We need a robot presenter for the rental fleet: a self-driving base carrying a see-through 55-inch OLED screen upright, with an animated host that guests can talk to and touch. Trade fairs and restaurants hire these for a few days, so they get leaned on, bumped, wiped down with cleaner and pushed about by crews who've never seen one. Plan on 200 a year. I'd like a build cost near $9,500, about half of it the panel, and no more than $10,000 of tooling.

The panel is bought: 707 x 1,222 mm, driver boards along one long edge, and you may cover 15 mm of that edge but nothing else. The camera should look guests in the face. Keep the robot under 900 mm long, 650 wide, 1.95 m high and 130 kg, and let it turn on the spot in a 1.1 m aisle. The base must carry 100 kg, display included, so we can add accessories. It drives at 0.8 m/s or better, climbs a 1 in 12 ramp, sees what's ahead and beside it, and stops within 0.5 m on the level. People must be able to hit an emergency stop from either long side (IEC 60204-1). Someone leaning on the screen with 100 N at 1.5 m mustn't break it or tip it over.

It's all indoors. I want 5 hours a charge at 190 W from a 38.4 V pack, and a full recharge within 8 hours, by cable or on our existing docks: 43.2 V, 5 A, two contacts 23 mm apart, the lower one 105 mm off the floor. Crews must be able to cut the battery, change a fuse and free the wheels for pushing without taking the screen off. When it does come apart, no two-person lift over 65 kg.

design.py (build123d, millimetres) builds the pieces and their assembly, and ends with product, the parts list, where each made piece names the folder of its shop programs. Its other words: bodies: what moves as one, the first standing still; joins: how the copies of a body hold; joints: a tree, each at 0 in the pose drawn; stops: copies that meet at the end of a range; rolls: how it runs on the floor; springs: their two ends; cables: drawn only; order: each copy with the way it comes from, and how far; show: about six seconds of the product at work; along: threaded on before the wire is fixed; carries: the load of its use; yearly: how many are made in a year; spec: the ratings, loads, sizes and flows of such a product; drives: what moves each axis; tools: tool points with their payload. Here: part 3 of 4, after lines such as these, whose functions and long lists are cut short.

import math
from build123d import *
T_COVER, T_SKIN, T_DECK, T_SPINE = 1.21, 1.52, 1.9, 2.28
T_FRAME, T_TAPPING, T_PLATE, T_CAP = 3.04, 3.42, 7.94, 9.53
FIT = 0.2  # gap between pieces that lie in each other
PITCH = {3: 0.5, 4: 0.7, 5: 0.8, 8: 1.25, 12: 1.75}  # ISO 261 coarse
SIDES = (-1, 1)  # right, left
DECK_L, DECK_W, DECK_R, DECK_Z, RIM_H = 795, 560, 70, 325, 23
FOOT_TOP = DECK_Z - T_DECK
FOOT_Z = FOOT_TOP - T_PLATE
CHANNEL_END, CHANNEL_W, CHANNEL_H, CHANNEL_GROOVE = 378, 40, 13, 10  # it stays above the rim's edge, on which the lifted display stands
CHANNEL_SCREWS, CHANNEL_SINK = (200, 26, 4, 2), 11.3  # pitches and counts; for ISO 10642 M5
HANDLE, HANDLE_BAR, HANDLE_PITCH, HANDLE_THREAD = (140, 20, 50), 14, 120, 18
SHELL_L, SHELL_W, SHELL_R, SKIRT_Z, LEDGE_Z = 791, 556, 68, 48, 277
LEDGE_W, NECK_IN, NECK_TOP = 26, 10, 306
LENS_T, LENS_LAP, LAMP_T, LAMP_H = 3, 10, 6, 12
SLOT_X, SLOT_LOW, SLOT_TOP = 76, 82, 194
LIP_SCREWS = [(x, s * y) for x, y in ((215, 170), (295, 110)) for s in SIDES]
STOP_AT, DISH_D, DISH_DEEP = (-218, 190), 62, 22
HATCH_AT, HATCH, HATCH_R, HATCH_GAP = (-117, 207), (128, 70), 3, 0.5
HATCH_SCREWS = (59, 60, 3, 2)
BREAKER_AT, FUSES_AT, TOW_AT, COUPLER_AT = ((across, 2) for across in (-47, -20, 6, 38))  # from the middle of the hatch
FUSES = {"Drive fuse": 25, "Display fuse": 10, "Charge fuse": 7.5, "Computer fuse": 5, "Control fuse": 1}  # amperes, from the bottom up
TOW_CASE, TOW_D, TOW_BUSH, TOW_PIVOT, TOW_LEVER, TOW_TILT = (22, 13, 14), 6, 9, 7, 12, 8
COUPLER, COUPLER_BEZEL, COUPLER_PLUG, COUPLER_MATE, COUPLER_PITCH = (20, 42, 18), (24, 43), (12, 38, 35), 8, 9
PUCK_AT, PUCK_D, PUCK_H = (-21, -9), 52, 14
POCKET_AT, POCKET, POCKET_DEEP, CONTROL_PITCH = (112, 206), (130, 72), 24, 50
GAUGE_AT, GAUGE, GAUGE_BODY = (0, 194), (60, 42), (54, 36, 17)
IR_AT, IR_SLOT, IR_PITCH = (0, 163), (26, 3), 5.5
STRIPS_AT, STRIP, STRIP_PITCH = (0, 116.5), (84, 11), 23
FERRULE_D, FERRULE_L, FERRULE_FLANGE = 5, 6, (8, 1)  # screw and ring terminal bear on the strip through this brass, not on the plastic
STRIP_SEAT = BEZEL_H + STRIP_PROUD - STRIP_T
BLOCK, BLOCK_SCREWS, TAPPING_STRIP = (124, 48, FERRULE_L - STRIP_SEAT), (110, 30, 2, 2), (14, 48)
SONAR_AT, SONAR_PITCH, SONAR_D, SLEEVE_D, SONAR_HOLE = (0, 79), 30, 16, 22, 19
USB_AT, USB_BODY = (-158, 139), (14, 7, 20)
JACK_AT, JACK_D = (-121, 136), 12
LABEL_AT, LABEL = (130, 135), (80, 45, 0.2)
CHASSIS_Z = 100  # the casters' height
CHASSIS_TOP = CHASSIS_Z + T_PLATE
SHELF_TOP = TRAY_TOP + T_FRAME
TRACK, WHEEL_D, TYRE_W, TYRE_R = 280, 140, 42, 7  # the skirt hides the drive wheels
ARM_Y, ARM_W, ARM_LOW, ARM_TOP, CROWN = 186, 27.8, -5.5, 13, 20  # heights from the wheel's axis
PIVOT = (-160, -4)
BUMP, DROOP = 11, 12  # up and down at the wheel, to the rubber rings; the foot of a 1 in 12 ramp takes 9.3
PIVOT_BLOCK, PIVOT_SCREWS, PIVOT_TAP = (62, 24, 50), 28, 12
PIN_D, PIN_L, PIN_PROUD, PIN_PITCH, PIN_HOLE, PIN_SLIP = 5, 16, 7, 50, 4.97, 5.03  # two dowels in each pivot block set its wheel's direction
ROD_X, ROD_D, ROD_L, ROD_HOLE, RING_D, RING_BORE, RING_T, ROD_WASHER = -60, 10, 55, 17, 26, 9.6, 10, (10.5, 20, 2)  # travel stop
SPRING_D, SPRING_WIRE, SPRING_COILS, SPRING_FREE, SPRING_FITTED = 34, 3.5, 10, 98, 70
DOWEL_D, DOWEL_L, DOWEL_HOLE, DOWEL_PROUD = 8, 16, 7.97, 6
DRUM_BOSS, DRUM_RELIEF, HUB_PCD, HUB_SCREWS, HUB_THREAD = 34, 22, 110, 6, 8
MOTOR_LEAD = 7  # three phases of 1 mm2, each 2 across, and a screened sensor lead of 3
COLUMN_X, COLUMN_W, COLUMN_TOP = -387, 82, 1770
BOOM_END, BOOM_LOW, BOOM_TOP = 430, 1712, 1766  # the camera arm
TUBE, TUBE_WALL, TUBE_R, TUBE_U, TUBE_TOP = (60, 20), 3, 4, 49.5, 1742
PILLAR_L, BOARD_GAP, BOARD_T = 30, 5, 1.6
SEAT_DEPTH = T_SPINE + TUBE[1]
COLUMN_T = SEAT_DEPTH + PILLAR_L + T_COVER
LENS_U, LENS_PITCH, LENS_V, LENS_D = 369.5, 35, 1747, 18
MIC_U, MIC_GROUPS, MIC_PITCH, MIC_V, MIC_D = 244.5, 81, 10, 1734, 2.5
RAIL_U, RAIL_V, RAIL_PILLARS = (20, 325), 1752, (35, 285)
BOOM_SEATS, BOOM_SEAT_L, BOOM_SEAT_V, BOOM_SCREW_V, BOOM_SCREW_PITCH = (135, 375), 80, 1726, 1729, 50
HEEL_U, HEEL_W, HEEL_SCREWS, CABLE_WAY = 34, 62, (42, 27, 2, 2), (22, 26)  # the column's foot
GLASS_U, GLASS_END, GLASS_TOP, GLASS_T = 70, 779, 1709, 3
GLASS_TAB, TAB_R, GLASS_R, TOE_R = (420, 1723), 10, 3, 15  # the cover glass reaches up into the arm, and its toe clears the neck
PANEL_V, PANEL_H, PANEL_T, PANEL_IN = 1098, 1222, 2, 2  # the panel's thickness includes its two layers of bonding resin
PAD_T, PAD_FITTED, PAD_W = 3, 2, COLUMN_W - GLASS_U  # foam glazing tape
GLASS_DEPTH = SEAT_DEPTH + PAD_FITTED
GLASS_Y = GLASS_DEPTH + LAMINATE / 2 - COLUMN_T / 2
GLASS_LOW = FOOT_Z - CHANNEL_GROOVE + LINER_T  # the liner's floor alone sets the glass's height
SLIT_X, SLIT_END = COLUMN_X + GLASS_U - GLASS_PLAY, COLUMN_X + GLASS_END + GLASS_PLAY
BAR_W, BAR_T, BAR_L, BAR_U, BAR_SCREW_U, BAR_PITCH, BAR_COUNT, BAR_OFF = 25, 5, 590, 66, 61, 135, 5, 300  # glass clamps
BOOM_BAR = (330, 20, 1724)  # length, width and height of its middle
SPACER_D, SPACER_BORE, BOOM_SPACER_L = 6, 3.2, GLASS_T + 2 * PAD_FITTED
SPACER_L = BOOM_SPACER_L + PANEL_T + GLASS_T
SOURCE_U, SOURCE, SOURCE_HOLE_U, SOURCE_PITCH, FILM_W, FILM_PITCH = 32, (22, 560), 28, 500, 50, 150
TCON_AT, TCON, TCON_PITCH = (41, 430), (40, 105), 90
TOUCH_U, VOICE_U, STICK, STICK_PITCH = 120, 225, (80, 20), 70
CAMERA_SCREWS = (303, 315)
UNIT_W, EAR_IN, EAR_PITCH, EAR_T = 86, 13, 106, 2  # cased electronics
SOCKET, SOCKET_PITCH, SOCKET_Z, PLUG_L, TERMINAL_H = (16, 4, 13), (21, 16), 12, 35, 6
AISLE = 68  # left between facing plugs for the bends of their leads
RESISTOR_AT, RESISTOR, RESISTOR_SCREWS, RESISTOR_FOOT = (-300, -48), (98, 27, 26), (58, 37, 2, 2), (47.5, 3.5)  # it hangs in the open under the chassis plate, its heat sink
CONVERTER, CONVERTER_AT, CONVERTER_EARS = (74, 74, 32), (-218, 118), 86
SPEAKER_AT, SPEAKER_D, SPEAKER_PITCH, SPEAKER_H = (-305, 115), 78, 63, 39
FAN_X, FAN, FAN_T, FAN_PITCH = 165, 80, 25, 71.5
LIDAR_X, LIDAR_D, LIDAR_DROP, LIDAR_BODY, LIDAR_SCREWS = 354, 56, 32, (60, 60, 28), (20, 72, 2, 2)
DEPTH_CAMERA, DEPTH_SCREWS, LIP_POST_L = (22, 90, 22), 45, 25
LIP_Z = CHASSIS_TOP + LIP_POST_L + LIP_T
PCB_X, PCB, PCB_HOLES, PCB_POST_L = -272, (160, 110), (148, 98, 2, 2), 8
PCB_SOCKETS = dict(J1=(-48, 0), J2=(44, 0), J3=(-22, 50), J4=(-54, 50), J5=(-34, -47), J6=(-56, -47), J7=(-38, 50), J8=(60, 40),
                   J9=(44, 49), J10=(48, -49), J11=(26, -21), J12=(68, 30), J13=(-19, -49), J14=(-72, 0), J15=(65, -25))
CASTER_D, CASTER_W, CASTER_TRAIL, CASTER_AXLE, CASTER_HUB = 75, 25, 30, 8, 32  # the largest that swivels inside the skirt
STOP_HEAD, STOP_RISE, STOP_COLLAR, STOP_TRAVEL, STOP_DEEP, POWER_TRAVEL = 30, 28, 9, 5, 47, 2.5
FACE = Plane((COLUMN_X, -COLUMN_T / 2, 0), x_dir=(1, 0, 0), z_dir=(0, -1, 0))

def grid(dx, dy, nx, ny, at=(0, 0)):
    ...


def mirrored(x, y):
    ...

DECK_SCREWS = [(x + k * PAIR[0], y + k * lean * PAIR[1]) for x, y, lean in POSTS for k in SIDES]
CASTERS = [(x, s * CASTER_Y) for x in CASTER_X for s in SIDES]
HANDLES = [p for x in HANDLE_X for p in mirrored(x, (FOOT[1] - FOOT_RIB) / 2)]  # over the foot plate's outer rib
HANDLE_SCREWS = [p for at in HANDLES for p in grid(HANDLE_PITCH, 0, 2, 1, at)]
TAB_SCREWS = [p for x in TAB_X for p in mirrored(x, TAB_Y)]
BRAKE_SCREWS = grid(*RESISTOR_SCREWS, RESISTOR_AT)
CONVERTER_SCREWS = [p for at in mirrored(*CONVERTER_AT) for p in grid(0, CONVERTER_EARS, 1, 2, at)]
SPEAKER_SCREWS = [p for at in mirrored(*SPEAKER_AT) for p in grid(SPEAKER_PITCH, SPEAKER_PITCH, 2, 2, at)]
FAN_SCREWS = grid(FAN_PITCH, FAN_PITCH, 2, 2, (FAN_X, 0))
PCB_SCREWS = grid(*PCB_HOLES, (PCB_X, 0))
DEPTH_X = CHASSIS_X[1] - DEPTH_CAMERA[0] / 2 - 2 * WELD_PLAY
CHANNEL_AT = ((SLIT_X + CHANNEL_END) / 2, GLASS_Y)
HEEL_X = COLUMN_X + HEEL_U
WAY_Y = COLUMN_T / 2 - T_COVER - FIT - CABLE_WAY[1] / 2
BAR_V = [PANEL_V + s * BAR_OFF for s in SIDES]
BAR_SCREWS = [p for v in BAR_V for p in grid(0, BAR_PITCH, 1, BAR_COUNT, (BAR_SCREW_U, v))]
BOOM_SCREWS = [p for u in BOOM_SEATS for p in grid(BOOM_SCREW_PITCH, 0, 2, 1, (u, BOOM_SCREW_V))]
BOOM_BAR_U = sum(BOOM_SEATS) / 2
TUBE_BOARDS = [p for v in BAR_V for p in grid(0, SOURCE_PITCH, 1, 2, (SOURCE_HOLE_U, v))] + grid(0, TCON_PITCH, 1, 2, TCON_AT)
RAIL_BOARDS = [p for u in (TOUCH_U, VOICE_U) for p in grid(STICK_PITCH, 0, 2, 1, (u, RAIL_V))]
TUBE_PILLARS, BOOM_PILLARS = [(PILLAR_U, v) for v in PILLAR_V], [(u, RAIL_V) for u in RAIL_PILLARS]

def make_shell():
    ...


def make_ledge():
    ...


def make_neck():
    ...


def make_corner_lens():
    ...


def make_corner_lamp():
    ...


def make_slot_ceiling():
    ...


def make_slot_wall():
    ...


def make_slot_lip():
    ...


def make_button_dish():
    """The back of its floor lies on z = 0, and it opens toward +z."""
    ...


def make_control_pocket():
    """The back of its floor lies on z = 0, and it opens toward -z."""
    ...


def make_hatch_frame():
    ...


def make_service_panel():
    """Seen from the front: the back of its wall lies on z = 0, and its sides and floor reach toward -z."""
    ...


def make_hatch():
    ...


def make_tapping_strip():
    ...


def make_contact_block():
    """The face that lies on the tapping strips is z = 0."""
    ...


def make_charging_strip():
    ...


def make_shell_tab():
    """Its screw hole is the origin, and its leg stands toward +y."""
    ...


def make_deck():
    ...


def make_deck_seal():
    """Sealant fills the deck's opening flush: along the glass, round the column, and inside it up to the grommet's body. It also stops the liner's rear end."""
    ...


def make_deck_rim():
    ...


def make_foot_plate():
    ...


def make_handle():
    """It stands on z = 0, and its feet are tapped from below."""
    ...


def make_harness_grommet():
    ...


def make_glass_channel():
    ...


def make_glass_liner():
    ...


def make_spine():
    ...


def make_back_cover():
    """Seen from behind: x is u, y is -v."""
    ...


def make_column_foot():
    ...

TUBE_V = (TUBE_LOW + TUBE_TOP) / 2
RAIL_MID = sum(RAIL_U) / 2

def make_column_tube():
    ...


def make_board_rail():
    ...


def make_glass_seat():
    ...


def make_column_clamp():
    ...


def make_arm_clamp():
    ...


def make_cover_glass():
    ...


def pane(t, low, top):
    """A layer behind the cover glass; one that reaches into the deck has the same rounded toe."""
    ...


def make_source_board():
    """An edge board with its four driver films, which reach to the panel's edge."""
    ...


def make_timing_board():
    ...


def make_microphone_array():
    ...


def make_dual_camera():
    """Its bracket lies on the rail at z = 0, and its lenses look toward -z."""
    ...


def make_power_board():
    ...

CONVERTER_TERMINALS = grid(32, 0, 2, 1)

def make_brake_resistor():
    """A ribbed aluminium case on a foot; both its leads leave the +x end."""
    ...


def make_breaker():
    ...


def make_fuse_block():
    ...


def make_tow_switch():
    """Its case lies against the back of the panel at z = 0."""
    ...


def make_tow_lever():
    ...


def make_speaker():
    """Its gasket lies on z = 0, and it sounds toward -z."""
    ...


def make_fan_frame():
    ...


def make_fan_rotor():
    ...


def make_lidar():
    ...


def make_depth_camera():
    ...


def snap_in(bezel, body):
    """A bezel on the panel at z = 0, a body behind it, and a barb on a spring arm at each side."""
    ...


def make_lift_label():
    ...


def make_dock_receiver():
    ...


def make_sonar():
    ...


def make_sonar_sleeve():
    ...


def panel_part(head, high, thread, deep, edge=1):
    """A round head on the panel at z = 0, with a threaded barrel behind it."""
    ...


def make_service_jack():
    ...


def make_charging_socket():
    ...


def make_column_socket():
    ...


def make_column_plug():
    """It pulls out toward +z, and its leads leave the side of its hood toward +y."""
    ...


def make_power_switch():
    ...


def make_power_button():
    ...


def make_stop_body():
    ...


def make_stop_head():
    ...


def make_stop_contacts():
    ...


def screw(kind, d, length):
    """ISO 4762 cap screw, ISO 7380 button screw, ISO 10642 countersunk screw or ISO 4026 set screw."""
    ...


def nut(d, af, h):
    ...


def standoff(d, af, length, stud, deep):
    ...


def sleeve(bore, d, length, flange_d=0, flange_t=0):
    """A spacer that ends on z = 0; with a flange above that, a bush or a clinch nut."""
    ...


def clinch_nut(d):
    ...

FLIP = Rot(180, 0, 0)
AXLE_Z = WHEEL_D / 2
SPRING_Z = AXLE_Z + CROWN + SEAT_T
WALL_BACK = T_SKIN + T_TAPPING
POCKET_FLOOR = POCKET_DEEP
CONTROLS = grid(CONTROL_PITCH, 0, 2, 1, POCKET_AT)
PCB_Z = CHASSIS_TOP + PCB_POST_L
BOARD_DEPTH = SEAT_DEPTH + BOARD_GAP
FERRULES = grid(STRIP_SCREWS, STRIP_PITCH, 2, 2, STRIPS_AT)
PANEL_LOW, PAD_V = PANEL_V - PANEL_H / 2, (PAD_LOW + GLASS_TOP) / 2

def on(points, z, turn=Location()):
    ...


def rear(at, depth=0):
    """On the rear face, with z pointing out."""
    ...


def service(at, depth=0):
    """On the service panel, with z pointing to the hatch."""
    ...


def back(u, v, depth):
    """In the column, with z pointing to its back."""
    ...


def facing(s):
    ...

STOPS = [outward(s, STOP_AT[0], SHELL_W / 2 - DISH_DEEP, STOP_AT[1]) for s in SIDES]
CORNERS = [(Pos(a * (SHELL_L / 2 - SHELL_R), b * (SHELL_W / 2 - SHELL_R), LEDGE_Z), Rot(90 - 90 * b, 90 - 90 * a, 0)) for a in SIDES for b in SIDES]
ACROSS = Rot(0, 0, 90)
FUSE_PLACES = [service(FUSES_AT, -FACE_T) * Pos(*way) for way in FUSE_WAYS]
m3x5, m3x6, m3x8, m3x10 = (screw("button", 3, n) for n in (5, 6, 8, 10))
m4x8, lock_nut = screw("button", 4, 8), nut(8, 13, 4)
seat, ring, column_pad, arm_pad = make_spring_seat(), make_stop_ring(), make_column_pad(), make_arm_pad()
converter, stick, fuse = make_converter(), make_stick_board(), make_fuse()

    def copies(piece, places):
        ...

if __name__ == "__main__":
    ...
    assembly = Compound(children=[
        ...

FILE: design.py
        Pos(CONVERTER_AT[0], -CONVERTER_AT[1], CHASSIS_TOP) * converter,  # Computer converter-1
        *copies(m4x8, on(CONVERTER_SCREWS, CHASSIS_TOP + EAR_T)),  # Converter screw
        Pos(*RESISTOR_AT, CHASSIS_Z) * Rot(0, 180, 0) * make_brake_resistor(),  # Brake resistor-1
        *copies(screw("button", 4, 10), on(BRAKE_SCREWS, CHASSIS_Z - RESISTOR_FOOT[1], FLIP)),  # Brake resistor screw
        *copies(standoff(3, 5.5, PCB_POST_L, 6, 6), on(PCB_SCREWS, CHASSIS_TOP)),  # Power board standoff
        Pos(PCB_X, 0, PCB_Z) * make_power_board(),  # Power board-1
        *copies(m3x6, on(PCB_SCREWS, PCB_Z + BOARD_T)),  # Power board screw
        *copies(make_speaker(), on(mirrored(*SPEAKER_AT), CHASSIS_TOP)),  # Speaker
        *copies(m3x10, on(SPEAKER_SCREWS, CHASSIS_TOP + 5)),  # Speaker screw
        Pos(FAN_X, 0, CHASSIS_TOP) * make_fan_frame(),  # Fan frame-1
        Pos(FAN_X, 0, CHASSIS_TOP) * make_fan_rotor(),  # Fan rotor-1
        *copies(screw("cap", 4, 30), on(FAN_SCREWS, CHASSIS_TOP + FAN_T)),  # Fan screw
        Pos(DEPTH_X, 0, CHASSIS_TOP) * make_depth_camera(),  # Depth camera-1
        *copies(screw("button", 4, 12), on(mirrored(DEPTH_X, DEPTH_SCREWS / 2), CHASSIS_Z, FLIP)),  # Depth camera screw
        *copies(standoff(4, 7, LIP_POST_L, 6, 8), on(LIP_SCREWS, CHASSIS_TOP)),  # Lip standoff
        Location() * make_slot_lip(),  # Slot lip-1
        *copies(m4x8, on(LIP_SCREWS, LIP_Z)),  # Lip screw

        Location() * make_shell(),  # Shell-1
        Pos(0, 0, LEDGE_Z) * make_ledge(),  # Ledge-1
        Pos(0, 0, LEDGE_Z) * make_neck(),  # Neck-1
        Pos(0, 0, SLOT_TOP) * make_slot_ceiling(),  # Slot ceiling-1
        Location() * make_slot_wall(),  # Slot wall-1
        *copies(make_shell_tab(), [Pos(x, y, CHASSIS_TOP) * facing(math.copysign(1, y)) for x, y in TAB_SCREWS]),  # Shell tab
        *copies(screw("button", 5, 10), on(TAB_SCREWS, CHASSIS_TOP + T_FRAME)),  # Shell screw
        *copies(make_corner_lens(), [at * Pos(0, 0, (NECK_TOP - LEDGE_Z) / 2) * turn for at, turn in CORNERS]),  # Corner lens
        *copies(make_corner_lamp(), [at * Pos(0, 0, LAMP_H / 2) * turn for at, turn in CORNERS]),  # Corner lamp
        *copies(clinch_nut(3), on(grid(*LIDAR_SCREWS, (LIDAR_X, 0)), SLOT_TOP, FLIP)),  # Lidar nut
        Pos(LIDAR_X, 0, SLOT_TOP + T_SKIN) * make_lidar(),  # Lidar-1
        *copies(m3x5, on(grid(*LIDAR_SCREWS, (LIDAR_X, 0)), SLOT_TOP + T_SKIN + EAR_T)),  # Lidar screw
        *copies(make_button_dish(), [p * Pos(0, 0, -T_SKIN) for p in STOPS]),  # Button dish
        *copies(make_stop_body(), STOPS),  # Stop button body
        *copies(make_stop_head(), STOPS),  # Stop button head
        *copies(nut(22, 27, 5), [p * Pos(0, 0, -T_SKIN) * FLIP for p in STOPS]),  # Stop button nut
        *copies(make_stop_contacts(), STOPS),  # Stop button contacts
        rear(POCKET_AT, POCKET_FLOOR + T_SKIN) * Rot(0, 180, 0) * make_control_pocket(),  # Control pocket-1
        rear(CONTROLS[0], POCKET_FLOOR) * make_power_switch(),  # Power switch-1
        rear(CONTROLS[0], POCKET_FLOOR) * make_power_button(),  # Power button-1
        rear(CONTROLS[0], POCKET_FLOOR + T_SKIN) * FLIP * nut(19, 22, 3),  # Power switch nut-1
        rear(CONTROLS[1], POCKET_FLOOR) * make_charging_socket(),  # Charging socket-1
        rear(CONTROLS[1], POCKET_FLOOR + T_SKIN) * FLIP * nut(20, 23, 3),  # Charging socket nut-1
        rear(HATCH_AT, T_SKIN) * make_hatch_frame(),  # Hatch frame-1
        service((0, 0), T_SKIN) * Rot(0, 180, 0) * make_service_panel(),  # Service panel-1
        service(COUPLER_AT) * make_column_socket(),  # Column socket-1
        service(COUPLER_AT, COUPLER_MATE) * make_column_plug(),  # Column plug-1
        service(BREAKER_AT) * make_breaker(),  # Breaker-1
        service(FUSES_AT) * make_fuse_block(),  # Fuse block-1
        FUSE_PLACES[0] * fuse,  # Drive fuse-1
        FUSE_PLACES[1] * fuse,  # Display fuse-1
        FUSE_PLACES[2] * fuse,  # Charge fuse-1
        FUSE_PLACES[3] * fuse,  # Computer fuse-1
        FUSE_PLACES[4] * fuse,  # Control fuse-1
        service(TOW_AT, T_SKIN) * make_tow_switch(),  # Tow switch-1
        service(TOW_AT, T_SKIN) * make_tow_lever(),  # Tow switch lever-1
        service(TOW_AT) * nut(TOW_D, 8, 2),  # Tow switch nut-1
        rear(HATCH_AT) * make_hatch(),  # Hatch-1
        *copies(m3x5, [rear(p) for p in grid(*HATCH_SCREWS, HATCH_AT)]),  # Hatch screw
        rear(HATCH_AT) * Pos(*PUCK_AT) * panel_part(PUCK_D, PUCK_H, 12, 12, 3),  # Antenna-1
        rear(HATCH_AT, T_SKIN) * Pos(*PUCK_AT) * FLIP * nut(12, 16, 4),  # Antenna nut-1
        rear(GAUGE_AT) * snap_in(GAUGE, GAUGE_BODY),  # Battery gauge-1
        rear(USB_AT) * snap_in([s + 2 for s in USB_BODY[:2]], USB_BODY),  # USB socket-1
        rear(JACK_AT) * make_service_jack(),  # Audio jack-1
        rear(JACK_AT, T_SKIN) * FLIP * nut(8, 11, 2.5),  # Audio jack nut-1
        rear(IR_AT, T_SKIN) * make_dock_receiver(),  # Dock receiver-1
        rear(LABEL_AT) * make_lift_label(),  # Lift label-1
        *copies(make_tapping_strip(), [rear(p, T_SKIN) for p in grid(BLOCK_SCREWS[0], 0, 2, 1, STRIPS_AT)]),  # Tapping strip
        rear(STRIPS_AT, WALL_BACK) * make_contact_block(),  # Contact block-1
        *copies(m3x8, [rear(p, WALL_BACK + BLOCK[2]) * FLIP for p in grid(*BLOCK_SCREWS, STRIPS_AT)]),  # Contact block screw
        *copies(make_charging_strip(), [rear(p, WALL_BACK - STRIP_SEAT) for p in grid(0, STRIP_PITCH, 1, 2, STRIPS_AT)]),  # Charging strip
        *copies(sleeve(SPACER_BORE, FERRULE_D, FERRULE_L, *FERRULE_FLANGE), [rear(p, WALL_BACK + BLOCK[2]) * FLIP for p in FERRULES]),  # Strip ferrule
        *copies(screw("button", 3, 12), [rear(p, WALL_BACK + BLOCK[2] + FERRULE_FLANGE[1]) * FLIP for p in FERRULES]),  # Charging strip screw
        *copies(make_sonar_sleeve(), [rear(p) for p in grid(SONAR_PITCH, 0, 2, 1, SONAR_AT)]),  # Sonar sleeve
        *copies(make_sonar(), [rear(p) for p in grid(SONAR_PITCH, 0, 2, 1, SONAR_AT)]),  # Sonar

        Pos(0, 0, DECK_Z) * make_deck(),  # Deck-1
        Pos(0, 0, FOOT_TOP) * make_deck_rim(),  # Deck rim-1
        Pos(0, 0, FOOT_TOP) * make_foot_plate(),  # Foot plate-1
        *copies(screw("sunk", 8, 16), on(DECK_SCREWS, FOOT_TOP)),  # Deck screw
        *copies(make_handle(), on(HANDLES, DECK_Z)),  # Handle
        *copies(screw("button", 8, 25), on(HANDLE_SCREWS, FOOT_Z, FLIP)),  # Handle screw
        Pos(HEEL_X, WAY_Y, FOOT_Z) * make_harness_grommet(),  # Harness grommet-1
        Pos(*CHANNEL_AT, FOOT_Z) * make_glass_channel(),  # Glass channel-1
        *copies(screw("sunk", 5, 20), on(grid(*CHANNEL_SCREWS, CHANNEL_AT), FOOT_Z - CHANNEL_H, FLIP)),  # Channel screw
        Pos(SLIT_X, GLASS_Y, GLASS_LOW) * make_glass_liner(),  # Glass liner-1
        Pos(0, 0, FOOT_TOP) * make_deck_seal(),  # Deck seal-1

        FACE.location * make_spine(),  # Spine-1
        Pos(HEEL_X, 0, FOOT_TOP) * make_column_foot(),  # Column foot-1
        *copies(screw("cap", 8, 16), on(grid(*HEEL_SCREWS, (HEEL_X, 0)), FOOT_Z, FLIP)),  # Column screw
        back(TUBE_U, TUBE_V, SEAT_DEPTH) * make_column_tube(),  # Column tube-1

        back(RAIL_MID, RAIL_V, SEAT_DEPTH) * ACROSS * make_board_rail(),  # Board rail-1
        *copies(make_glass_seat(), [back(u, BOOM_SEAT_V, SEAT_DEPTH) * ACROSS for u in BOOM_SEATS]),  # Glass seat
        *copies(column_pad, [back(GLASS_U + PAD_W / 2, PAD_V, d) for d in (SEAT_DEPTH, SEAT_DEPTH + SPACER_L - PAD_T)]),  # Column pad
        *copies(arm_pad, [back((GLASS_TAB[0] + COLUMN_W) / 2, BOOM_LOW + PAD_W / 2, d) * ACROSS for d in (SEAT_DEPTH, SEAT_DEPTH + BOOM_SPACER_L - PAD_T)]),  # Arm pad
        FACE.location * Pos(0, 0, -GLASS_DEPTH) * make_cover_glass(),  # Cover glass-1
        FACE.location * Pos(0, 0, -GLASS_DEPTH - GLASS_T) * pane(PANEL_T, PANEL_LOW, GLASS_TOP),  # OLED panel-1
        FACE.location * Pos(0, 0, -GLASS_DEPTH - GLASS_T) * pane(PANEL_T, GLASS_LOW, PANEL_LOW - FIT),  # Filler glass-1
        FACE.location * Pos(0, 0, -GLASS_DEPTH - GLASS_T - PANEL_T) * pane(GLASS_T, GLASS_LOW, GLASS_TOP),  # Rear glass-1
        *copies(make_source_board(), [back(SOURCE_U, v, BOARD_DEPTH) for v in BAR_V]),  # Source board
        *copies(sleeve(SPACER_BORE, SPACER_D, SPACER_L), [back(*p, SEAT_DEPTH + SPACER_L) for p in BAR_SCREWS]),  # Column spacer
        *copies(make_column_clamp(), [back(BAR_U, v, SEAT_DEPTH + SPACER_L) for v in BAR_V]),  # Column clamp
        *copies(screw("cap", 3, 20), [back(*p, SEAT_DEPTH + SPACER_L + BAR_T) for p in BAR_SCREWS]),  # Column clamp screw
        *copies(sleeve(SPACER_BORE, SPACER_D, BOOM_SPACER_L), [back(*p, SEAT_DEPTH + BOOM_SPACER_L) for p in BOOM_SCREWS]),  # Arm spacer
        back(BOOM_BAR_U, BOOM_BAR[2], SEAT_DEPTH + BOOM_SPACER_L) * ACROSS * make_arm_clamp(),  # Arm clamp-1
        *copies(screw("cap", 3, 16), [back(*p, SEAT_DEPTH + BOOM_SPACER_L + BAR_T) for p in BOOM_SCREWS]),  # Arm clamp screw
        *copies(standoff(3, 5.5, BOARD_GAP, 6, 4), [back(*p, SEAT_DEPTH) for p in TUBE_BOARDS + RAIL_BOARDS]),  # Board standoff
        back(*TCON_AT, BOARD_DEPTH) * make_timing_board(),  # Timing board-1
        back(TOUCH_U, RAIL_V, BOARD_DEPTH) * stick,  # Touch board-1
        back(VOICE_U, RAIL_V, BOARD_DEPTH) * stick,  # Voice board-1
        *copies(m3x5, [back(*p, BOARD_DEPTH + BOARD_T) for p in TUBE_BOARDS + RAIL_BOARDS]),  # Board screw
        back(MIC_U, MIC_V, T_SPINE) * make_microphone_array(),  # Microphone array-1
        back(LENS_U, LENS_V, SEAT_DEPTH) * make_dual_camera(),  # Dual camera-1
        *copies(m3x5, [back(u, RAIL_V, SEAT_DEPTH + 2) for u in CAMERA_SCREWS]),  # Camera screw
        *copies(standoff(3, 5.5, PILLAR_L, 6, 6), [back(*p, SEAT_DEPTH) for p in TUBE_PILLARS + BOOM_PILLARS]),  # Cover standoff
        back(0, 0, COLUMN_T) * make_back_cover(),  # Back cover-1
        *copies(m3x6, [back(*p, COLUMN_T) for p in TUBE_PILLARS + BOOM_PILLARS]),  # Cover screw
    ])


# ---- Product
def made(folder, material, finish, **more):
    return {"folder": folder, "material": material, "finish": finish, **more}


def unit(name, finish, material, grams, *threads):
    return {"bought": name, "finish": finish, "material": material, "grams": grams, **({"threads": list(threads)} if threads else {})}


def standard(name, finish="zinc steel"):
    return {"bought": name, "finish": finish}


def thread(male, d, start, end, pitch=None, at=(0, 0)):
    return {"male": male, "d": d, "pitch": pitch or PITCH[d], "from": [*at, start], "to": [*at, end]}


def pillar(d, af, length, stud, deep, grams):
    return unit(f"brass pillar M{d}, {length} long, {af} across flats, stud {stud}, tapped {deep} deep", "brass", "brass C360", grams,
                thread(True, d, 0, -stud), thread(False, d, length, length - deep))


def names(piece, *numbers):
    return [f"{piece}-{n}" for n in numbers]


def each(piece, count):
    return names(piece, *range(1, count + 1))


def put(copies, way=None, travel=0):
    step = {"put": [copies] if isinstance(copies, str) else copies}
    return {**step, "from": list(way), "travel": travel} if way else step


def group(name, *steps):
    return {"group": name, "steps": list(steps)}


STEEL, SHEET, ALUMINIUM = "mild steel S235", "steel DC01", "aluminium 6061-T6"
WHITE, GREY, BLACK, BOARD = "#f4f4f2 paint", "dark grey paint", "black plastic", "#1f6b3a plastic"
CASTER = "swivel castor, top plate 77 x 67, 75 x 25 polyurethane, 75 kg"
HUB = "hub servo wheel, 5.5 inch, 36 V 150 W, 5 N m, with Hall sensors, 4096-count encoder and polyurethane tyre"
STOP = "emergency stop button, 22 mm hole, 30 mm head, twist release, two contact blocks 2 NC 6 A"
POWER = "latching metal push button, 19 mm hole, 48 V 3 A"
SOCKET_GX = "circular panel socket, 20 mm hole, 3 female contacts, 10 A"
COUPLER_NAME = "latching rectangular connector, 40 contacts, 5 A, keyed, with snap-in socket and side-entry hood"
TOW = "toggle switch M6, on-on, 4 poles, 6 A"
ANTENNA = "puck antenna for WiFi and 4G, 52 across, M12 stud"
JACK = "panel jack for 3.5 mm audio, 8 mm hole"
OLED = "55-inch transparent OLED panel, 1920 x 1080, 24 V 110 W, with driver films and edge boards"
FAN_NAME = "axial fan 80 x 80 x 25, 12 V 2 W, 64 m3/h"
SONAR = "ultrasonic sensor, 16 across, 40 kHz, 12 V, with rubber sleeve"

# The screws of casters, suspension, column and glass clamps go in with medium threadlocker.
PIECES = {
    "Chassis plate": made("chassis_plate", STEEL, GREY),
    "Battery tray": made("battery_tray", STEEL, GREY),
    "Nose plate": made("nose_plate", STEEL, GREY),
    "Post": made("post", STEEL, GREY),
    "Post cap": made("post_cap", STEEL, GREY),
    "Spring tower": made("spring_tower", STEEL, GREY),
    "Shelf": made("shelf", STEEL, "zinc steel"),
    "Battery pad": made("battery_pad", "foam", "black foam"),
    "Pivot block": made("pivot_block", STEEL, "zinc steel"),
    "Drive arm": made("drive_arm", ALUMINIUM, "aluminium"),
    "Axle clamp": made("axle_clamp", STEEL, "zinc steel"),
    "Spring": made("spring", "spring steel", "blackened steel"),
    "Spring seat": made("spring_seat", "acetal (POM)", BLACK),
    "Stop ring": made("stop_ring", "rubber", "black rubber"),
    "Shell": made("shell", SHEET, WHITE),
    "Ledge": made("ledge", SHEET, WHITE),
    "Neck": made("neck", SHEET, WHITE),
    "Slot ceiling": made("slot_ceiling", SHEET, WHITE),
    "Slot wall": made("slot_wall", SHEET, WHITE),
    "Slot lip": made("slot_lip", "ABS", "#f4f4f2 plastic"),
    "Shell tab": made("shell_tab", STEEL, WHITE),
    "Corner lens": made("corner_lens", "acrylic", "#c9cbcd plastic"),
    "Button dish": made("button_dish", SHEET, "#f7c600 paint"),
    "Control pocket": made("control_pocket", SHEET, WHITE),
    "Hatch frame": made("hatch_frame", STEEL, WHITE),
    "Hatch": made("hatch", SHEET, WHITE),
    "Tapping strip": made("tapping_strip", STEEL, WHITE),
    "Contact block": made("contact_block", "acetal (POM)", "white plastic"),
    "Charging strip": made("charging_strip", "brass C360", "nickel"),
    "Deck": made("deck", SHEET, WHITE),
    "Deck rim": made("deck_rim", SHEET, WHITE),
    "Foot plate": made("foot_plate", STEEL, WHITE),
    "Glass channel": made("glass_channel", ALUMINIUM, "aluminium"),
    "Glass liner": made("glass_liner", "rubber EPDM", "black rubber"),
    "Spine": made("spine", SHEET, WHITE),
    "Column foot": made("column_foot", STEEL, WHITE),
    "Column tube": made("column_tube", STEEL, WHITE),
    "Board rail": made("board_rail", STEEL, WHITE),
    "Glass seat": made("glass_seat", STEEL, WHITE),
    "Column pad": made("column_pad", "foam", "black foam"),
    "Arm pad": made("arm_pad", "foam", "black foam"),
    "Column clamp": made("column_clamp", ALUMINIUM, "aluminium"),
    "Arm clamp": made("arm_clamp", ALUMINIUM, "aluminium"),
    "Back cover": made("back_cover", SHEET, WHITE),
    "Power board": made("power_board", "FR4", BOARD),
    "Service panel": made("service_panel", SHEET, WHITE),

    "Caster plate": unit(CASTER, "zinc steel", STEEL, 153),
    "Caster fork": unit(CASTER, "zinc steel", STEEL, 194),
    "Caster wheel": unit(CASTER, BLACK, "TPU", 87),
    "Pivot screw": unit("shoulder screw 16 x 30, M12, ISO 7379, 12.9", "blackened steel", "alloy steel 42CrMo4", 93, thread(True, PIVOT_TAP, 0, -18)),
    "Stop rod": unit(f"shoulder screw {ROD_D} x {ROD_L}, M8, ISO 7379, 12.9", "blackened steel", "alloy steel 42CrMo4", 48, thread(True, 8, 0, -13)),
    "Pivot bush": unit("flanged plain bush 16 x 18 x 12, flange 24, plastic", "dark grey plastic", "PA6", 1.2),
    "Harness grommet": unit("oblong rubber grommet for a 22 x 26 hole", "black rubber", "rubber", 2.5),
    "Deck seal": unit("neutral-cure silicone sealant, clear", "clear", "silicone", 9),
    "Handle": unit(f"aluminium bow handle, {HANDLE_PITCH} between centres, {HANDLE[2]} high, tapped M8 {HANDLE_THREAD} deep", WHITE, ALUMINIUM, 170,
                   *[thread(False, 8, 0, HANDLE_THREAD, at=p) for p in grid(HANDLE_PITCH, 0, 2, 1)]),
    "Lead clip": {**unit(f"nylon P-clip {MOTOR_LEAD} mm, 10 wide, M4, black", BLACK, "PA6", 0.7), "flexible": True},
    "Column socket": unit(COUPLER_NAME, BLACK, "PBT-GF30", 16),
    "Column plug": unit(COUPLER_NAME, BLACK, "PBT-GF30", 10),
    "Hub axle": unit(HUB, "blackened steel", "steel C45", 145),
    "Stator key": unit(HUB, "steel", "steel C45", 4),
    "Stator circlip": unit(HUB, "blackened steel", "spring steel", 1.3),
    "Lead strain relief": unit(HUB, "black rubber", "rubber", 0.4),
    "Stator": unit(HUB, "steel", "electrical steel M400-50A", 570),
    "Windings": unit(HUB, "copper", "copper", 290),
    "Sensor board": unit(HUB, BOARD, "FR4", 14),
    "Hub drum": unit(HUB, "aluminium", "aluminium A380", 400),
    "Hub cover": unit(HUB, "aluminium", "aluminium A380", 175),
    "Hub screw": unit(HUB, "zinc steel", "bolt steel 23MnB4", 0.7),
    "Magnet ring": unit(HUB, "nickel", STEEL, 330),
    "Encoder ring": unit(HUB, "dark grey plastic", "ferrite", 7),
    "Tyre": unit(HUB, "black rubber", "TPU", 235),
    "Drum bearing inner ring": unit(HUB, "steel", "bearing steel 100Cr6", 7),
    "Drum bearing outer ring": unit(HUB, "steel", "bearing steel 100Cr6", 15),
    "Cover bearing inner ring": unit(HUB, "steel", "bearing steel 100Cr6", 13),
    "Cover bearing outer ring": unit(HUB, "steel", "bearing steel 100Cr6", 26),
    "Breaker": unit("snap-in hydraulic-magnetic circuit breaker with rocker, 30 A 80 V DC", BLACK, "PBT-GF30", 50),
    "Fuse block": unit("snap-in block for five mini blade fuses, common feed, 40 A 58 V", BLACK, "PBT-GF30", 30),
    **{name: unit(f"mini blade fuse {amps} A 58 V", "#c9a25a plastic", "PA6", 0.6) for name, amps in FUSES.items()},
    "Tow switch": unit(TOW, "nickel", "brass C360", 9, thread(True, TOW_D, 0, TOW_BUSH, 0.75)),
    "Tow switch lever": unit(TOW, "chrome", "brass C360", 0.8),
    "Tow switch nut": unit(TOW, "nickel", "brass C360", 0.4, thread(False, TOW_D, 0, 2, 0.75)),
    "Brake resistor": unit("aluminium-clad resistor 1.2 ohm 150 W, with leads", "aluminium", "aluminium", 175),
    "Strip ferrule": unit(f"brass flanged sleeve {SPACER_BORE} x {FERRULE_D} x {FERRULE_L}, flange 8 x 1", "brass", "brass C360", 1),
    "Battery": unit("LiFePO4 battery pack 38.4 V 30 Ah, 30 A, 272 x 194 x 142, of 60 cells 32700, with protection board and thermistor", "#2b4f8e paint", "aluminium", 12000),
    "Display controller": unit("OLED display controller 24 V 15 W, HDMI in, cased", "black paint", "aluminium", 420),
    "Motor driver": unit("two-channel brushless servo driver 24 to 48 V, 2 x 15 A, 30 A peak, CAN, quick-stop input, cased", "black paint", "aluminium", 480),
    "Avatar host": unit("eight-core computer, 8 GB, 12 V 20 W, with 2 x 10 W amplifier, fanless case", "black paint", "aluminium", 650),
    "Base computer": unit("navigation computer with gyro and 3.3 V inputs and outputs, 1 GB, 12 V 10 W, fanless case", "black paint", "aluminium", 560),
    "Display converter": unit("DC-DC converter 30 to 60 V in, 24 V 10 A out, remote on and off, potted", "aluminium", "aluminium", 300),
    "Computer converter": unit("DC-DC converter 30 to 60 V in, 12 V 10 A out, potted", "aluminium", "aluminium", 300),
    "Speaker": unit("loudspeaker 78 x 78, 4 ohm 10 W", "black paint", STEEL, 240),
    "Fan frame": unit(FAN_NAME, BLACK, "PBT-GF30", 50),
    "Fan rotor": unit(FAN_NAME, BLACK, "PBT-GF30", 30),
    "Lidar": unit("single-plane lidar 905 nm, 270 degrees, 25 m, 12 V 3 W, Ethernet", "#e9e9e9 plastic", "PC", 190),
    "Depth camera": unit("depth camera 90 x 22 x 22, USB 5 V 2.5 W", "#b9bbbd paint", "aluminium", 75,
                         *[thread(False, 4, 0, 8, at=p) for p in mirrored(0, DEPTH_SCREWS / 2)]),
    "Corner lamp": unit("side-emitting RGB LED strip in silicone, 12 x 6, 12 V 2 W, self-adhesive", "white plastic", "silicone", 18),
    "Stop button body": unit(STOP, "#8d9094 plastic", "PA6-GF30", 16, thread(True, 22, 0, -13, 1.5)),
    "Stop button head": unit(STOP, "#8a1f1a plastic", "PA6-GF30", 10),
    "Stop button nut": unit(STOP, BLACK, "PA6-GF30", 2, thread(False, 22, 0, 5, 1.5)),
    "Stop button contacts": unit(STOP, BLACK, "PA6-GF30", 26),
    "Power switch": unit(POWER, "stainless steel", "stainless steel 304", 22, thread(True, 19, 0, -16, 1)),
    "Power button": unit(POWER, "stainless steel", "stainless steel 304", 3),
    "Power switch nut": unit(POWER, "nickel", "brass C360", 3, thread(False, 19, 0, 3, 1)),
    "Charging socket": unit(SOCKET_GX, BLACK, "zinc", 24, thread(True, 20, 0, -16, 1)),
    "Charging socket nut": unit(SOCKET_GX, "nickel", "brass C360", 4, thread(False, 20, 0, 3, 1)),
    "Antenna": unit(ANTENNA, BLACK, "ABS", 45, thread(True, 12, 0, -12, 1)),
    "Antenna nut": unit(ANTENNA, "nickel", "brass C360", 4, thread(False, 12, 0, 4, 1)),
    "Audio jack": unit(JACK, BLACK, "PA6-GF30", 4, thread(True, 8, 0, -14, 0.75)),
    "Audio jack nut": unit(JACK, "nickel", "brass C360", 1, thread(False, 8, 0, 2.5, 0.75)),
    "Battery gauge": unit("snap-in battery gauge 60 x 42, 12 V 0.1 W", BLACK, "ABS", 35),
    "USB socket": unit("snap-in USB service socket, 5 V", "dark grey plastic", "ABS", 5),
    "Dock receiver": unit("infrared docking receiver, 12 V 0.2 W, self-adhesive", BLACK, "PC", 8),
    "Lift label": unit("printed label 80 x 45, self-adhesive: base 68 kg, roll up a ramp or lift with three", "#f7c600 plastic", "PC", 0.9),
    "Sonar": unit(SONAR, BLACK, "aluminium", 9),
    "Sonar sleeve": unit(SONAR, "#d9d9d9 rubber", "silicone", 2),
    "Cover glass": unit("tempered cover glass 3 mm with ten-point touch film, cut to size", "clear", "glass", 7490),
    "OLED panel": unit(OLED, "#dedede plastic", "glass", 3550),
    "Source board": unit(OLED, BOARD, "FR4", 60),
    "Filler glass": unit("clear glass with bonding resin, 2 mm, cut to size", "clear", "glass", 620),
    "Rear glass": unit("tempered glass 3 mm, cut to size", "clear", "glass", 7430),
    "Timing board": unit("OLED timing board 24 V 4 W", BOARD, "FR4", 25),
    "Touch board": unit("capacitive touch controller, USB 5 V 1 W", BOARD, "FR4", 10),
    "Voice board": unit("voice board with echo cancellation, USB 5 V 2 W", BOARD, "FR4", 10),
    "Microphone array": unit("linear array of eight microphones with self-adhesive foam seal", BOARD, "FR4", 8),
    "Dual camera": unit("dual camera module, lenses 35 apart, USB 5 V 2 W", "#3a3c40 plastic", "ABS", 40),
    "Power board standoff": pillar(3, 5.5, PCB_POST_L, 6, 6, 1.8),
    "Board standoff": pillar(3, 5.5, BOARD_GAP, 6, 4, 1.3),
    "Cover standoff": pillar(3, 5.5, PILLAR_L, 6, 6, 6.6),
    "Lip standoff": pillar(4, 7, LIP_POST_L, 6, 8, 8.7),
    "Column spacer": unit(f"aluminium round spacer M3 x {SPACER_L}, plain, outside {SPACER_D}", "aluminium", ALUMINIUM, 0.66),
    "Arm spacer": unit(f"aluminium round spacer M3 x {BOOM_SPACER_L}, plain, outside {SPACER_D}", "aluminium", ALUMINIUM, 0.38),
    "Seat dowel": standard(f"ISO2338 {DOWEL_D}x{DOWEL_L}", "steel"),
    "Deck pilot": standard(f"ISO2338 {DOWEL_D}x{DOWEL_L}", "steel"),
    "Pivot block dowel": standard(f"ISO2338 {PIN_D}x{PIN_L}", "steel"),
    "Lidar nut": standard("CLINCH M3"),
    "Shelf nut": standard("CLINCH M4"),
    "Tray nut": standard("CLINCH M5"),
    "Lock nut": standard("ISO4035 M8"),
    "Stop rod nut": standard("ISO4035 M8"),
    "Caster washer": standard("ISO7089 M8"),
    "Stop rod washer": standard("ISO7089 M10"),
    "Preload screw": standard("ISO4026 M8x35"),
    "Caster screw": standard("ISO7380 M8x12"),
    "Pivot block screw": standard("ISO4762 M8x60"),
    "Axle clamp screw": standard("ISO7380 M8x25"),  # 8 N m, which leaves the clamp at 0.55 of its yield
    "Column screw": standard("ISO4762 M8x16"),
    "Deck screw": standard("ISO10642 M8x16", "#e4e4e2 paint"),
    "Handle screw": standard("ISO7380 M8x25"),
    "Channel screw": standard("ISO10642 M5x20"),
    "Shelf screw": standard("ISO7380 M5x8"),
    "Shell screw": standard("ISO7380 M5x10"),
    "Lead clip screw": standard("ISO7380 M4x8"),
    "Converter screw": standard("ISO7380 M4x8"),
    "Brake resistor screw": standard("ISO7380 M4x10"),
    "Lip screw": standard("ISO7380 M4x8", WHITE),
    "Depth camera screw": standard("ISO7380 M4x12"),
    "Fan screw": standard("ISO4762 M4x30"),
    "Column clamp screw": standard("ISO4762 M3x20"),
    "Arm clamp screw": standard("ISO4762 M3x16"),
    "Speaker screw": standard("ISO7380 M3x10"),
    "Charging strip screw": standard("ISO7380 M3x12"),
    "Contact block screw": standard("ISO7380 M3x8"),
    "Power board screw": standard("ISO7380 M3x6"),
    "Cover screw": standard("ISO7380 M3x6", WHITE),
    "Unit screw": standard("ISO7380 M3x5"),
    "Lidar screw": standard("ISO7380 M3x5"),
    "Camera screw": standard("ISO7380 M3x5"),
    "Hatch screw": standard("ISO7380 M3x5"),
    "Board screw": standard("ISO7380 M3x5"),
}

ABOVE, BELOW, AHEAD, BEHIND, BACK = (0, 0, 1), (0, 0, -1), (1, 0, 0), (-1, 0, 0), (0, 1, 0)
RISE, FALL = (round(math.degrees(math.asin(travel / -PIVOT[0])), 1) for travel in (BUMP, DROOP))
BODIES, JOINTS, ENDS, DRIVES, SPRINGS, DRIVE_STEPS, STOP_STEPS = {"frame": []}, [], [], [], [], [], []
WHEELS = []

# MIG fillets on the frame; stitched TIG seams, dressed flush, on shell, deck and column
JOINS = [[a, b, "weld"] for b, pieces in {
    "Chassis plate-1": ["Battery tray-1", "Nose plate-1", *each("Post", 4), *each("Spring tower", 2)],
    "Shell-1": ["Ledge-1", "Slot ceiling-1", "Control pocket-1", "Hatch frame-1", *each("Shell tab", 6), *each("Button dish", 2), *each("Tapping strip", 2)],
    "Slot ceiling-1": ["Slot wall-1"],
    "Hatch frame-1": ["Service panel-1"],
    "Ledge-1": ["Neck-1"],
    "Deck-1": ["Deck rim-1", "Foot plate-1"],
    "Spine-1": ["Column foot-1", "Column tube-1", "Board rail-1", *each("Glass seat", 2)],
    "Column tube-1": ["Column foot-1", "Board rail-1"],
    **{f"Post-{n}": [f"Post cap-{n}"] for n in range(1, 5)},
}.items() for a in pieces]
# Clear resin between the panes, sealant behind the lenses, under the liner and in the deck's opening, and self-adhesive backs on the rest.
# The front pads stick to the steel only, so that the glass slides down onto its liner before the rear pads and the clamps go on.
JOINS += [[a, b, "glue"] for b, pieces in {
    "Battery-1": each("Battery pad", 2),
    "Neck-1": each("Corner lens", 4),
    "Ledge-1": each("Corner lamp", 4),
    "Shell-1": ["Dock receiver-1", "Lift label-1"],
    "Cover glass-1": ["OLED panel-1", "Filler glass-1", "Arm pad-2"],
    "Rear glass-1": ["OLED panel-1", "Filler glass-1", "Column pad-2"],
    "Column pad-2": each("Column clamp", 2),
    "Arm pad-2": ["Arm clamp-1"],
    "Glass channel-1": ["Glass liner-1"],
    "Deck seal-1": ["Deck-1", "Spine-1", "Cover glass-1", "Rear glass-1"],
    "Column tube-1": ["Column pad-1"],
    "Glass seat-1": ["Arm pad-1"],
    "Spine-1": ["Microphone array-1"],
}.items() for a in pieces]
JOINS += [[a, "Shell-1", "snap"] for a in ("Battery gauge-1", "USB socket-1", *each("Sonar sleeve", 2))]
JOINS += [[a, "Service panel-1", "snap"] for a in ("Breaker-1", "Fuse block-1", "Column socket-1")]
JOINS += [[a, b, "press"] for b, pieces in {
    "Slot ceiling-1": each("Lidar nut", 4),
    "Battery tray-1": each("Tray nut", 6),
    "Shelf-1": each("Shelf nut", 2),
    "Foot plate-1": ["Harness grommet-1"],
    "Fuse block-1": [f"{name}-1" for name in FUSES],
    "Post cap-1": ["Deck pilot-1"],
    "Post cap-4": ["Deck pilot-2"],
}.items() for a in pieces]

for n, (side, s) in enumerate(zip(("right", "left"), SIDES), 1):
    one = lambda *pieces: [f"{piece}-{n}" for piece in pieces]
    out, inward, pair = (0, s, 0), (0, -s, 0), (2 * n - 1, 2 * n)
    hub_screws = names("Hub screw", *range(HUB_SCREWS * (n - 1) + 1, HUB_SCREWS * n + 1))
    arm, wheel = f"{side} arm", f"{side} wheel"
    fixed = one("Hub axle", "Stator key", "Stator", "Windings", "Sensor board", "Stator circlip", "Lead strain relief", "Drum bearing inner ring", "Cover bearing inner ring")
    BODIES[arm] = [*one("Drive arm", "Seat dowel", "Axle clamp", "Spring seat"), *fixed, *names("Pivot bush", *pair), *names("Axle clamp screw", *pair)]
    BODIES[wheel] = [*one("Hub drum", "Magnet ring", "Tyre", "Hub cover", "Encoder ring", "Drum bearing outer ring", "Cover bearing outer ring"), *hub_screws]
    BODIES[f"{side} stop"] = one("Stop button head")
    JOINTS += [
        {"name": arm, "type": "hinge", "on": "frame", "moves": arm, "at": [PIVOT[0], s * ARM_Y, AXLE_Z + PIVOT[1]], "axis": [0, -1, 0],
         "range": [-FALL, RISE]},
        {"name": wheel, "type": "hinge", "on": arm, "moves": wheel, "at": [0, s * TRACK / 2, AXLE_Z], "axis": [0, 1, 0]},
        {"name": f"{side} stop", "type": "slide", "on": "frame", "moves": f"{side} stop", "at": [STOP_AT[0], s * (SHELL_W / 2 - DISH_DEEP), STOP_AT[1]],
         "axis": list(inward), "range": [0, STOP_TRAVEL]},
    ]
    ENDS += [{"joint": arm, "at": RISE, "between": one("Drive arm", "Stop ring")},
             {"joint": arm, "at": -FALL, "between": [f"Drive arm-{n}", f"Stop ring-{n + 2}"]}]
    DRIVES.append({"joint": wheel, "by": one("Stator", "Magnet ring"), "rated": 5, "peak": 13, "speed": 820, "brake": False})
    SPRINGS.append({"copy": f"Spring-{n}", "from": [arm, [0, s * ARM_Y, SPRING_Z]], "to": ["frame", [0, s * ARM_Y, SPRING_Z + SPRING_FITTED]]})
    WHEELS.append([wheel, f"Tyre-{n}"])
    JOINS += [[*one("Seat dowel", "Drive arm"), "press"]] + [[pin, f"Pivot block-{n}", "press"] for pin in names("Pivot block dowel", *pair)]
    JOINS += [[bush, f"Drive arm-{n}", "press"] for bush in names("Pivot bush", *pair)] + [[f"Stop ring-{n}", "Chassis plate-1", "glue"], [f"Stop ring-{n + 2}", f"Stop rod-{n}", "press"]]
    DRIVE_STEPS += [
        group(f"{side} block", put(one("Pivot block")), put(names("Pivot block dowel", *pair), ABOVE, 15)),
        put(f"@{side} block", BELOW, 30), put(names("Pivot block screw", *pair), BELOW, 55),
        group(f"{side} lever", put(one("Drive arm")), put(f"Pivot bush-{pair[0]}", (0, -1, 0), 20), put(f"Pivot bush-{pair[1]}", (0, 1, 0), 20),
              put(one("Seat dowel"), ABOVE, 25), put(one("Spring seat"), ABOVE, 15)),
        group(f"{side} drive", put(fixed + BODIES[wheel]), put(f"@{side} lever", ABOVE, 90),
              put(one("Axle clamp"), BELOW, 20), put(names("Axle clamp screw", *pair), BELOW, 25)),
        put(f"Spring seat-{n + 2}", BELOW, 100), put(one("Spring"), BELOW, 100), put(one("Stop ring"), BELOW, 20),
        put(f"@{side} drive", BELOW, 160), put(one("Pivot screw"), out, 60),
        group(f"{side} rod", put(one("Stop rod")), put(one("Stop rod washer"), ABOVE, 70), put(f"Stop ring-{n + 2}", ABOVE, 70)),
        put(f"@{side} rod", BELOW, 70), put(one("Stop rod nut"), ABOVE, 10),
    ]
    STOP_STEPS += [put(one("Stop button body", "Stop button head"), out, 40), put(one("Stop button nut"), inward, 20), put(one("Stop button contacts"), inward, 20)]

CASTER_NAMES = [f"{end} {side} caster" for end in ("rear", "front") for side in ("right", "left")]
for n, (caster, (x, y)) in enumerate(zip(CASTER_NAMES, CASTERS), 1):
    BODIES[caster], BODIES[f"{caster} wheel"] = [f"Caster fork-{n}"], [f"Caster wheel-{n}"]
    JOINTS += [{"name": caster, "type": "hinge", "on": "frame", "moves": caster, "at": [x, y, CHASSIS_Z], "axis": [0, 0, 1]},
               {"name": f"{caster} wheel", "type": "hinge", "on": caster, "moves": f"{caster} wheel", "at": [x + CASTER_TRAIL, y, CASTER_D / 2], "axis": [0, 1, 0]}]
    WHEELS.append([f"{caster} wheel", f"Caster wheel-{n}"])
BODIES["power button"], BODIES["tow switch"], BODIES["fan"] = ["Power button-1"], ["Tow switch lever-1"], ["Fan rotor-1"]
JOINTS += [{"name": "power button", "type": "slide", "on": "frame", "moves": "power button", "at": list(rear(CONTROLS[0], POCKET_FLOOR).position),
            "axis": list(AHEAD), "range": [0, POWER_TRAVEL]},
           {"name": "tow switch", "type": "hinge", "on": "frame", "moves": "tow switch", "at": list(service(TOW_AT, T_SKIN - TOW_PIVOT).position),
            "axis": [0, -1, 0], "range": [0, 2 * TOW_TILT]},
           {"name": "fan", "type": "hinge", "on": "frame", "moves": "fan", "at": [FAN_X, 0, CHASSIS_TOP], "axis": list(ABOVE)}]

ORDER = [
    put("Chassis plate-1"), group("tray", put("Battery tray-1"), put(each("Tray nut", 6), BELOW, 10)), put("@tray", ABOVE, 70),
    put("Nose plate-1", BELOW, 30), put(each("Spring tower", 2), ABOVE, 30), put(each("Post", 4), ABOVE, 30), put(each("Post cap", 4), ABOVE, 20),
    put(each("Deck pilot", 2), ABOVE, 20),
    *[put([f"Caster {part}-{n}" for part in ("plate", "fork", "wheel")], BELOW, 30) for n in range(1, 5)],
    *[{"put": each(f"Caster {part}", 16)[k::2], "path": [[0, 0, -out], [0, 6 * s, 0], [0, 0, -CHASSIS_Z]]}
      for part, out in (("washer", 2), ("screw", 14)) for k, s in enumerate(SIDES)],
    put(each("Preload screw", 2), ABOVE, 40), put(each("Lock nut", 2), ABOVE, 25), *DRIVE_STEPS,
    put("Battery-1", ABOVE, 170), put(each("Battery pad", 2), ABOVE, 30),
    put(each("Speaker", 2), ABOVE, 30), put(each("Speaker screw", 8), ABOVE, 15),
    put(["Fan frame-1", "Fan rotor-1"], ABOVE, 30), put(each("Fan screw", 4), ABOVE, 35),
    put(["Display converter-1", "Computer converter-1"], ABOVE, 30), put(each("Converter screw", 4), ABOVE, 12),
    put("Brake resistor-1", BELOW, 30), put(each("Brake resistor screw", 4), BELOW, 15),
    put(each("Power board standoff", 4), ABOVE, 12), put("Power board-1", ABOVE, 30), put(each("Power board screw", 4), ABOVE, 12),
    group("shelf", put("Shelf-1"), put(each("Shelf nut", 2), BELOW, 10)), put("@shelf", ABOVE, 130), put(each("Shelf screw", 6), ABOVE, 12),
    put(each("Lead clip", 2), ABOVE, 15), put(each("Lead clip screw", 2), ABOVE, 12),
    put(["Display controller-1", "Motor driver-1", "Avatar host-1", "Base computer-1"], ABOVE, 30), put(each("Unit screw", 16), ABOVE, 12),
    put("Depth camera-1", ABOVE, 30), put(each("Depth camera screw", 2), BELOW, 15),
    put(each("Lip standoff", 4), ABOVE, 12), put("Slot lip-1", ABOVE, 70), put(each("Lip screw", 4), ABOVE, 12),

    group("slot", put("Slot ceiling-1"), put(each("Lidar nut", 4), BELOW, 10), put("Slot wall-1", BELOW, 20)),
    group("shell", put("Shell-1"), put("@slot", ABOVE, 210),
          put("Button dish-1", (0, 1, 0), 30), put("Button dish-2", (0, -1, 0), 30), put("Control pocket-1", AHEAD, 30),
          put(["Hatch frame-1", *each("Tapping strip", 2)], AHEAD, 20), put(names("Shell tab", 1, 3, 5), (0, 1, 0), 20), put(names("Shell tab", 2, 4, 6), (0, -1, 0), 20),
          put("Service panel-1", AHEAD, 20), put("Ledge-1", ABOVE, 20), put("Neck-1", ABOVE, 20),
          put(["Column socket-1", "Breaker-1", "Fuse block-1"], BEHIND, 110), put(["Tow switch-1", "Tow switch lever-1"], AHEAD, 25), put("Tow switch nut-1", BEHIND, 25),
          put(each("Corner lens", 4), ABOVE, 40), put(each("Corner lamp", 4), ABOVE, 40),
          {"put": ["Lidar-1"], "path": [[0, 0, 36], [-100, 0, 0], [0, 0, 120]]}, put(each("Lidar screw", 4), ABOVE, 12), *STOP_STEPS,
          put(["Power switch-1", "Power button-1"], BEHIND, 60), put("Charging socket-1", BEHIND, 50), put(["Power switch nut-1", "Charging socket nut-1"], AHEAD, 35),
          put(["Battery gauge-1", "USB socket-1", "Audio jack-1"], BEHIND, 30), put("Audio jack nut-1", AHEAD, 20), put("Dock receiver-1", AHEAD, 20), put("Lift label-1", BEHIND, 20),
          *[put([f"Sonar sleeve-{n}", f"Sonar-{n}"], BEHIND, 25) for n in (1, 2)],
          group("contacts", put("Contact block-1"), put(each("Strip ferrule", 4), AHEAD, 10), put(each("Charging strip", 2), BEHIND, 15),
                put(each("Charging strip screw", 4), AHEAD, 15)),
          put("@contacts", AHEAD, 25), put(each("Contact block screw", 4), AHEAD, 12)),
    put("@shell", ABOVE, 290), put(each("Shell screw", 6), ABOVE, 12),

    group("deck", put("Deck-1"), put("Deck rim-1", BELOW, 30), put("Foot plate-1", BELOW, 30)),
    group("channel", put("Glass channel-1"), put("Glass liner-1", ABOVE, 20)),
    group("screen", put("Cover glass-1"), put(["OLED panel-1", *each("Source board", 2)], BACK, 20), put("Filler glass-1", BACK, 20), put("Rear glass-1", BACK, 20)),
    group("display", put("Spine-1"), put("Column foot-1", BACK, 60), put("Column tube-1", BACK, 60), put(["Board rail-1", *each("Glass seat", 2)], BACK, 60),
          put(["Microphone array-1", "Dual camera-1"], BACK, 60), put(each("Camera screw", 2), BACK, 12),
          put([*each("Board standoff", 10), *each("Cover standoff", 8), "Column pad-1", "Arm pad-1"], BACK, 12), put("@screen", BACK, 60),
          put("@deck", BELOW, 40), put(each("Column screw", 4), BELOW, 20), put("Harness grommet-1", BELOW, 25),
          put("@channel", BELOW, 30), put(each("Channel screw", 8), BELOW, 25),
          put(each("Handle", 4), ABOVE, 60), put(each("Handle screw", 8), BELOW, 30),  # each foot is set in silicone, which seals its screw hole
          # The glass now stands on its liner; only then are it and its edge boards fixed.
          put(["Column pad-2", "Arm pad-2"], BACK, 30),
          put([*each("Column spacer", 10), *each("Arm spacer", 4)], BACK, 20), put([*each("Column clamp", 2), "Arm clamp-1"], BACK, 30),
          put([*each("Column clamp screw", 10), *each("Arm clamp screw", 4)], BACK, 25),
          {"put": ["Deck seal-1"], "in_place": "poured"},
          put(["Timing board-1", "Touch board-1", "Voice board-1"], BACK, 40), put(each("Board screw", 10), BACK, 10),
          # The column's leads are threaded up through the grommet by their small ends, one by one; their 40-way plug stays under the deck.
          put("Back cover-1", BACK, 40), put(each("Cover screw", 8), BACK, 10)),
    put("@display", ABOVE, 60), put(each("Deck screw", 8), ABOVE, 20),
    put(["Column plug-1", *[f"{name}-1" for name in FUSES]], BEHIND, 70),  # through the hatch
    group("hatch", put("Hatch-1"), put("Antenna-1", BEHIND, 20), put("Antenna nut-1", AHEAD, 20)),
    put("@hatch", BEHIND, 25), put(each("Hatch screw", 6), BEHIND, 10),
]


def lead(d, finish, *corners, moving=None):
    """A cable along straight runs, bent at each corner to 3.3 diameters. moving: a body, and how many corners at the start ride on it."""
    corners = [Vector(c) for c in corners]
    ways = [(b - a).normalized() for a, b in zip(corners, corners[1:])]
    body = lambda k: moving[0] if moving and k < moving[1] else "frame"
    points = [(body(0), corners[0], ways[0])]
    for k, (corner, a, b) in enumerate(zip(corners[1:], ways, ways[1:]), 1):
        half, r = math.radians(a.get_angle(b)) / 2, 3.3 * d
        points += [(body(k), corner - a * r * math.tan(half), a),
                   (body(k), corner + (b - a).normalized() * r * (1 / math.cos(half) - 1), (a + b).normalized()),
                   (body(k), corner + b * r * math.tan(half), b)]
    points.append((body(len(ways)), corners[-1], ways[-1]))
    return {"d": d, "finish": finish, "through": [[on, [round(v, 2) for v in p], [round(v, 3) for v in way]] for on, p, way in points]}


def socket(cased, k, row, lane):
    """Out of socket k of a cased unit, as far as a lane that lies this far from the middle of the aisle. The plug's length stays straight."""
    (middle, _, count), s = cased
    x, z = middle + (k - (count - 1) / 2) * SOCKET_PITCH[0], SHELF_TOP + SOCKET_Z + row * SOCKET_PITCH[1]
    return [(x, s * (AISLE / 2 + PLUG_L), z), (x, s * lane, z)]


def aisle(cased, k, row, to):
    """Out of a socket, up to its own level in the loom, and along the aisle to x = to."""
    start = socket(cased, k, row, LANES[row])
    (x, y, _), level = start[1], LOOM_Z + k * LOOM_PITCH
    return [*start, (x, y, level), (to, y, level)]


def down(run, x, y, z):
    """On at the same level, then straight down or up to a terminal."""
    return [*run, (x, y, run[-1][2]), (x, y, z)]


def level(run, x=None, y=None):
    return [*run, (run[-1][0] if x is None else x, run[-1][1] if y is None else y, run[-1][2])]


def drop(run, z):
    return [*run, (*run[-1][:2], z)]


def into_rear(run, at, depth, x):
    """Down at x to a fitting in the rear face whose back lies depth behind that face."""
    return [*down(run, x, -at[0], at[1]), (depth - SHELL_L / 2, -at[0], at[1])]


def plug(name, z, aside=0, ahead=0):
    """Up from a plug on the power board, or from one of its pins."""
    x, y = PCB_SOCKETS[name]
    return [(PCB_X + x + ahead, y + aside, height) for height in (PCB_Z + BOARD_T, z)]


def converter_terminal(s, k, shift=0):
    return CONVERTER_AT[0] + CONVERTER_TERMINALS[k][0], s * CONVERTER_AT[1] + shift, CHASSIS_TOP + CONVERTER[2] + TERMINAL_H


def column(*points):
    return [tuple(back(*p).position) for p in points]


def behind_panel(at, depth, up, run):
    """From so far ahead onto a terminal on the back of a part of the service panel."""
    return [tuple((service(at, depth + x) * Pos(0, up)).position) for x in (run, 0)]


def into_coupler(run, k):
    """On to way k of the column's socket."""
    return [*run, *behind_panel(COUPLER_AT, COUPLER[2], (k - 1.5) * COUPLER_PITCH, 50)]


def from_coupler(k, u, depth):
    """Up from way k of the column's plug, and across to below the column's foot."""
    x, y, top = (service(COUPLER_AT, COUPLER_MATE - COUPLER_PLUG[2] + PLUG_WAYS[k]) * Pos(0, COUPLER_PLUG[1] / 2)).position
    z = top + 24 + k * 8
    return [(x, y, top), (x, y, z), *column((u, z, depth))]


def up_the_column(k, u, v, turn, to):
    """From the column's plug through the column's foot, up at u and along the arm at v, onto a socket."""
    return [*from_coupler(k, u, LOOM_DEPTH), *column((u, v, LOOM_DEPTH), (turn, v, LOOM_DEPTH), (*to[:2], LOOM_DEPTH), to)]
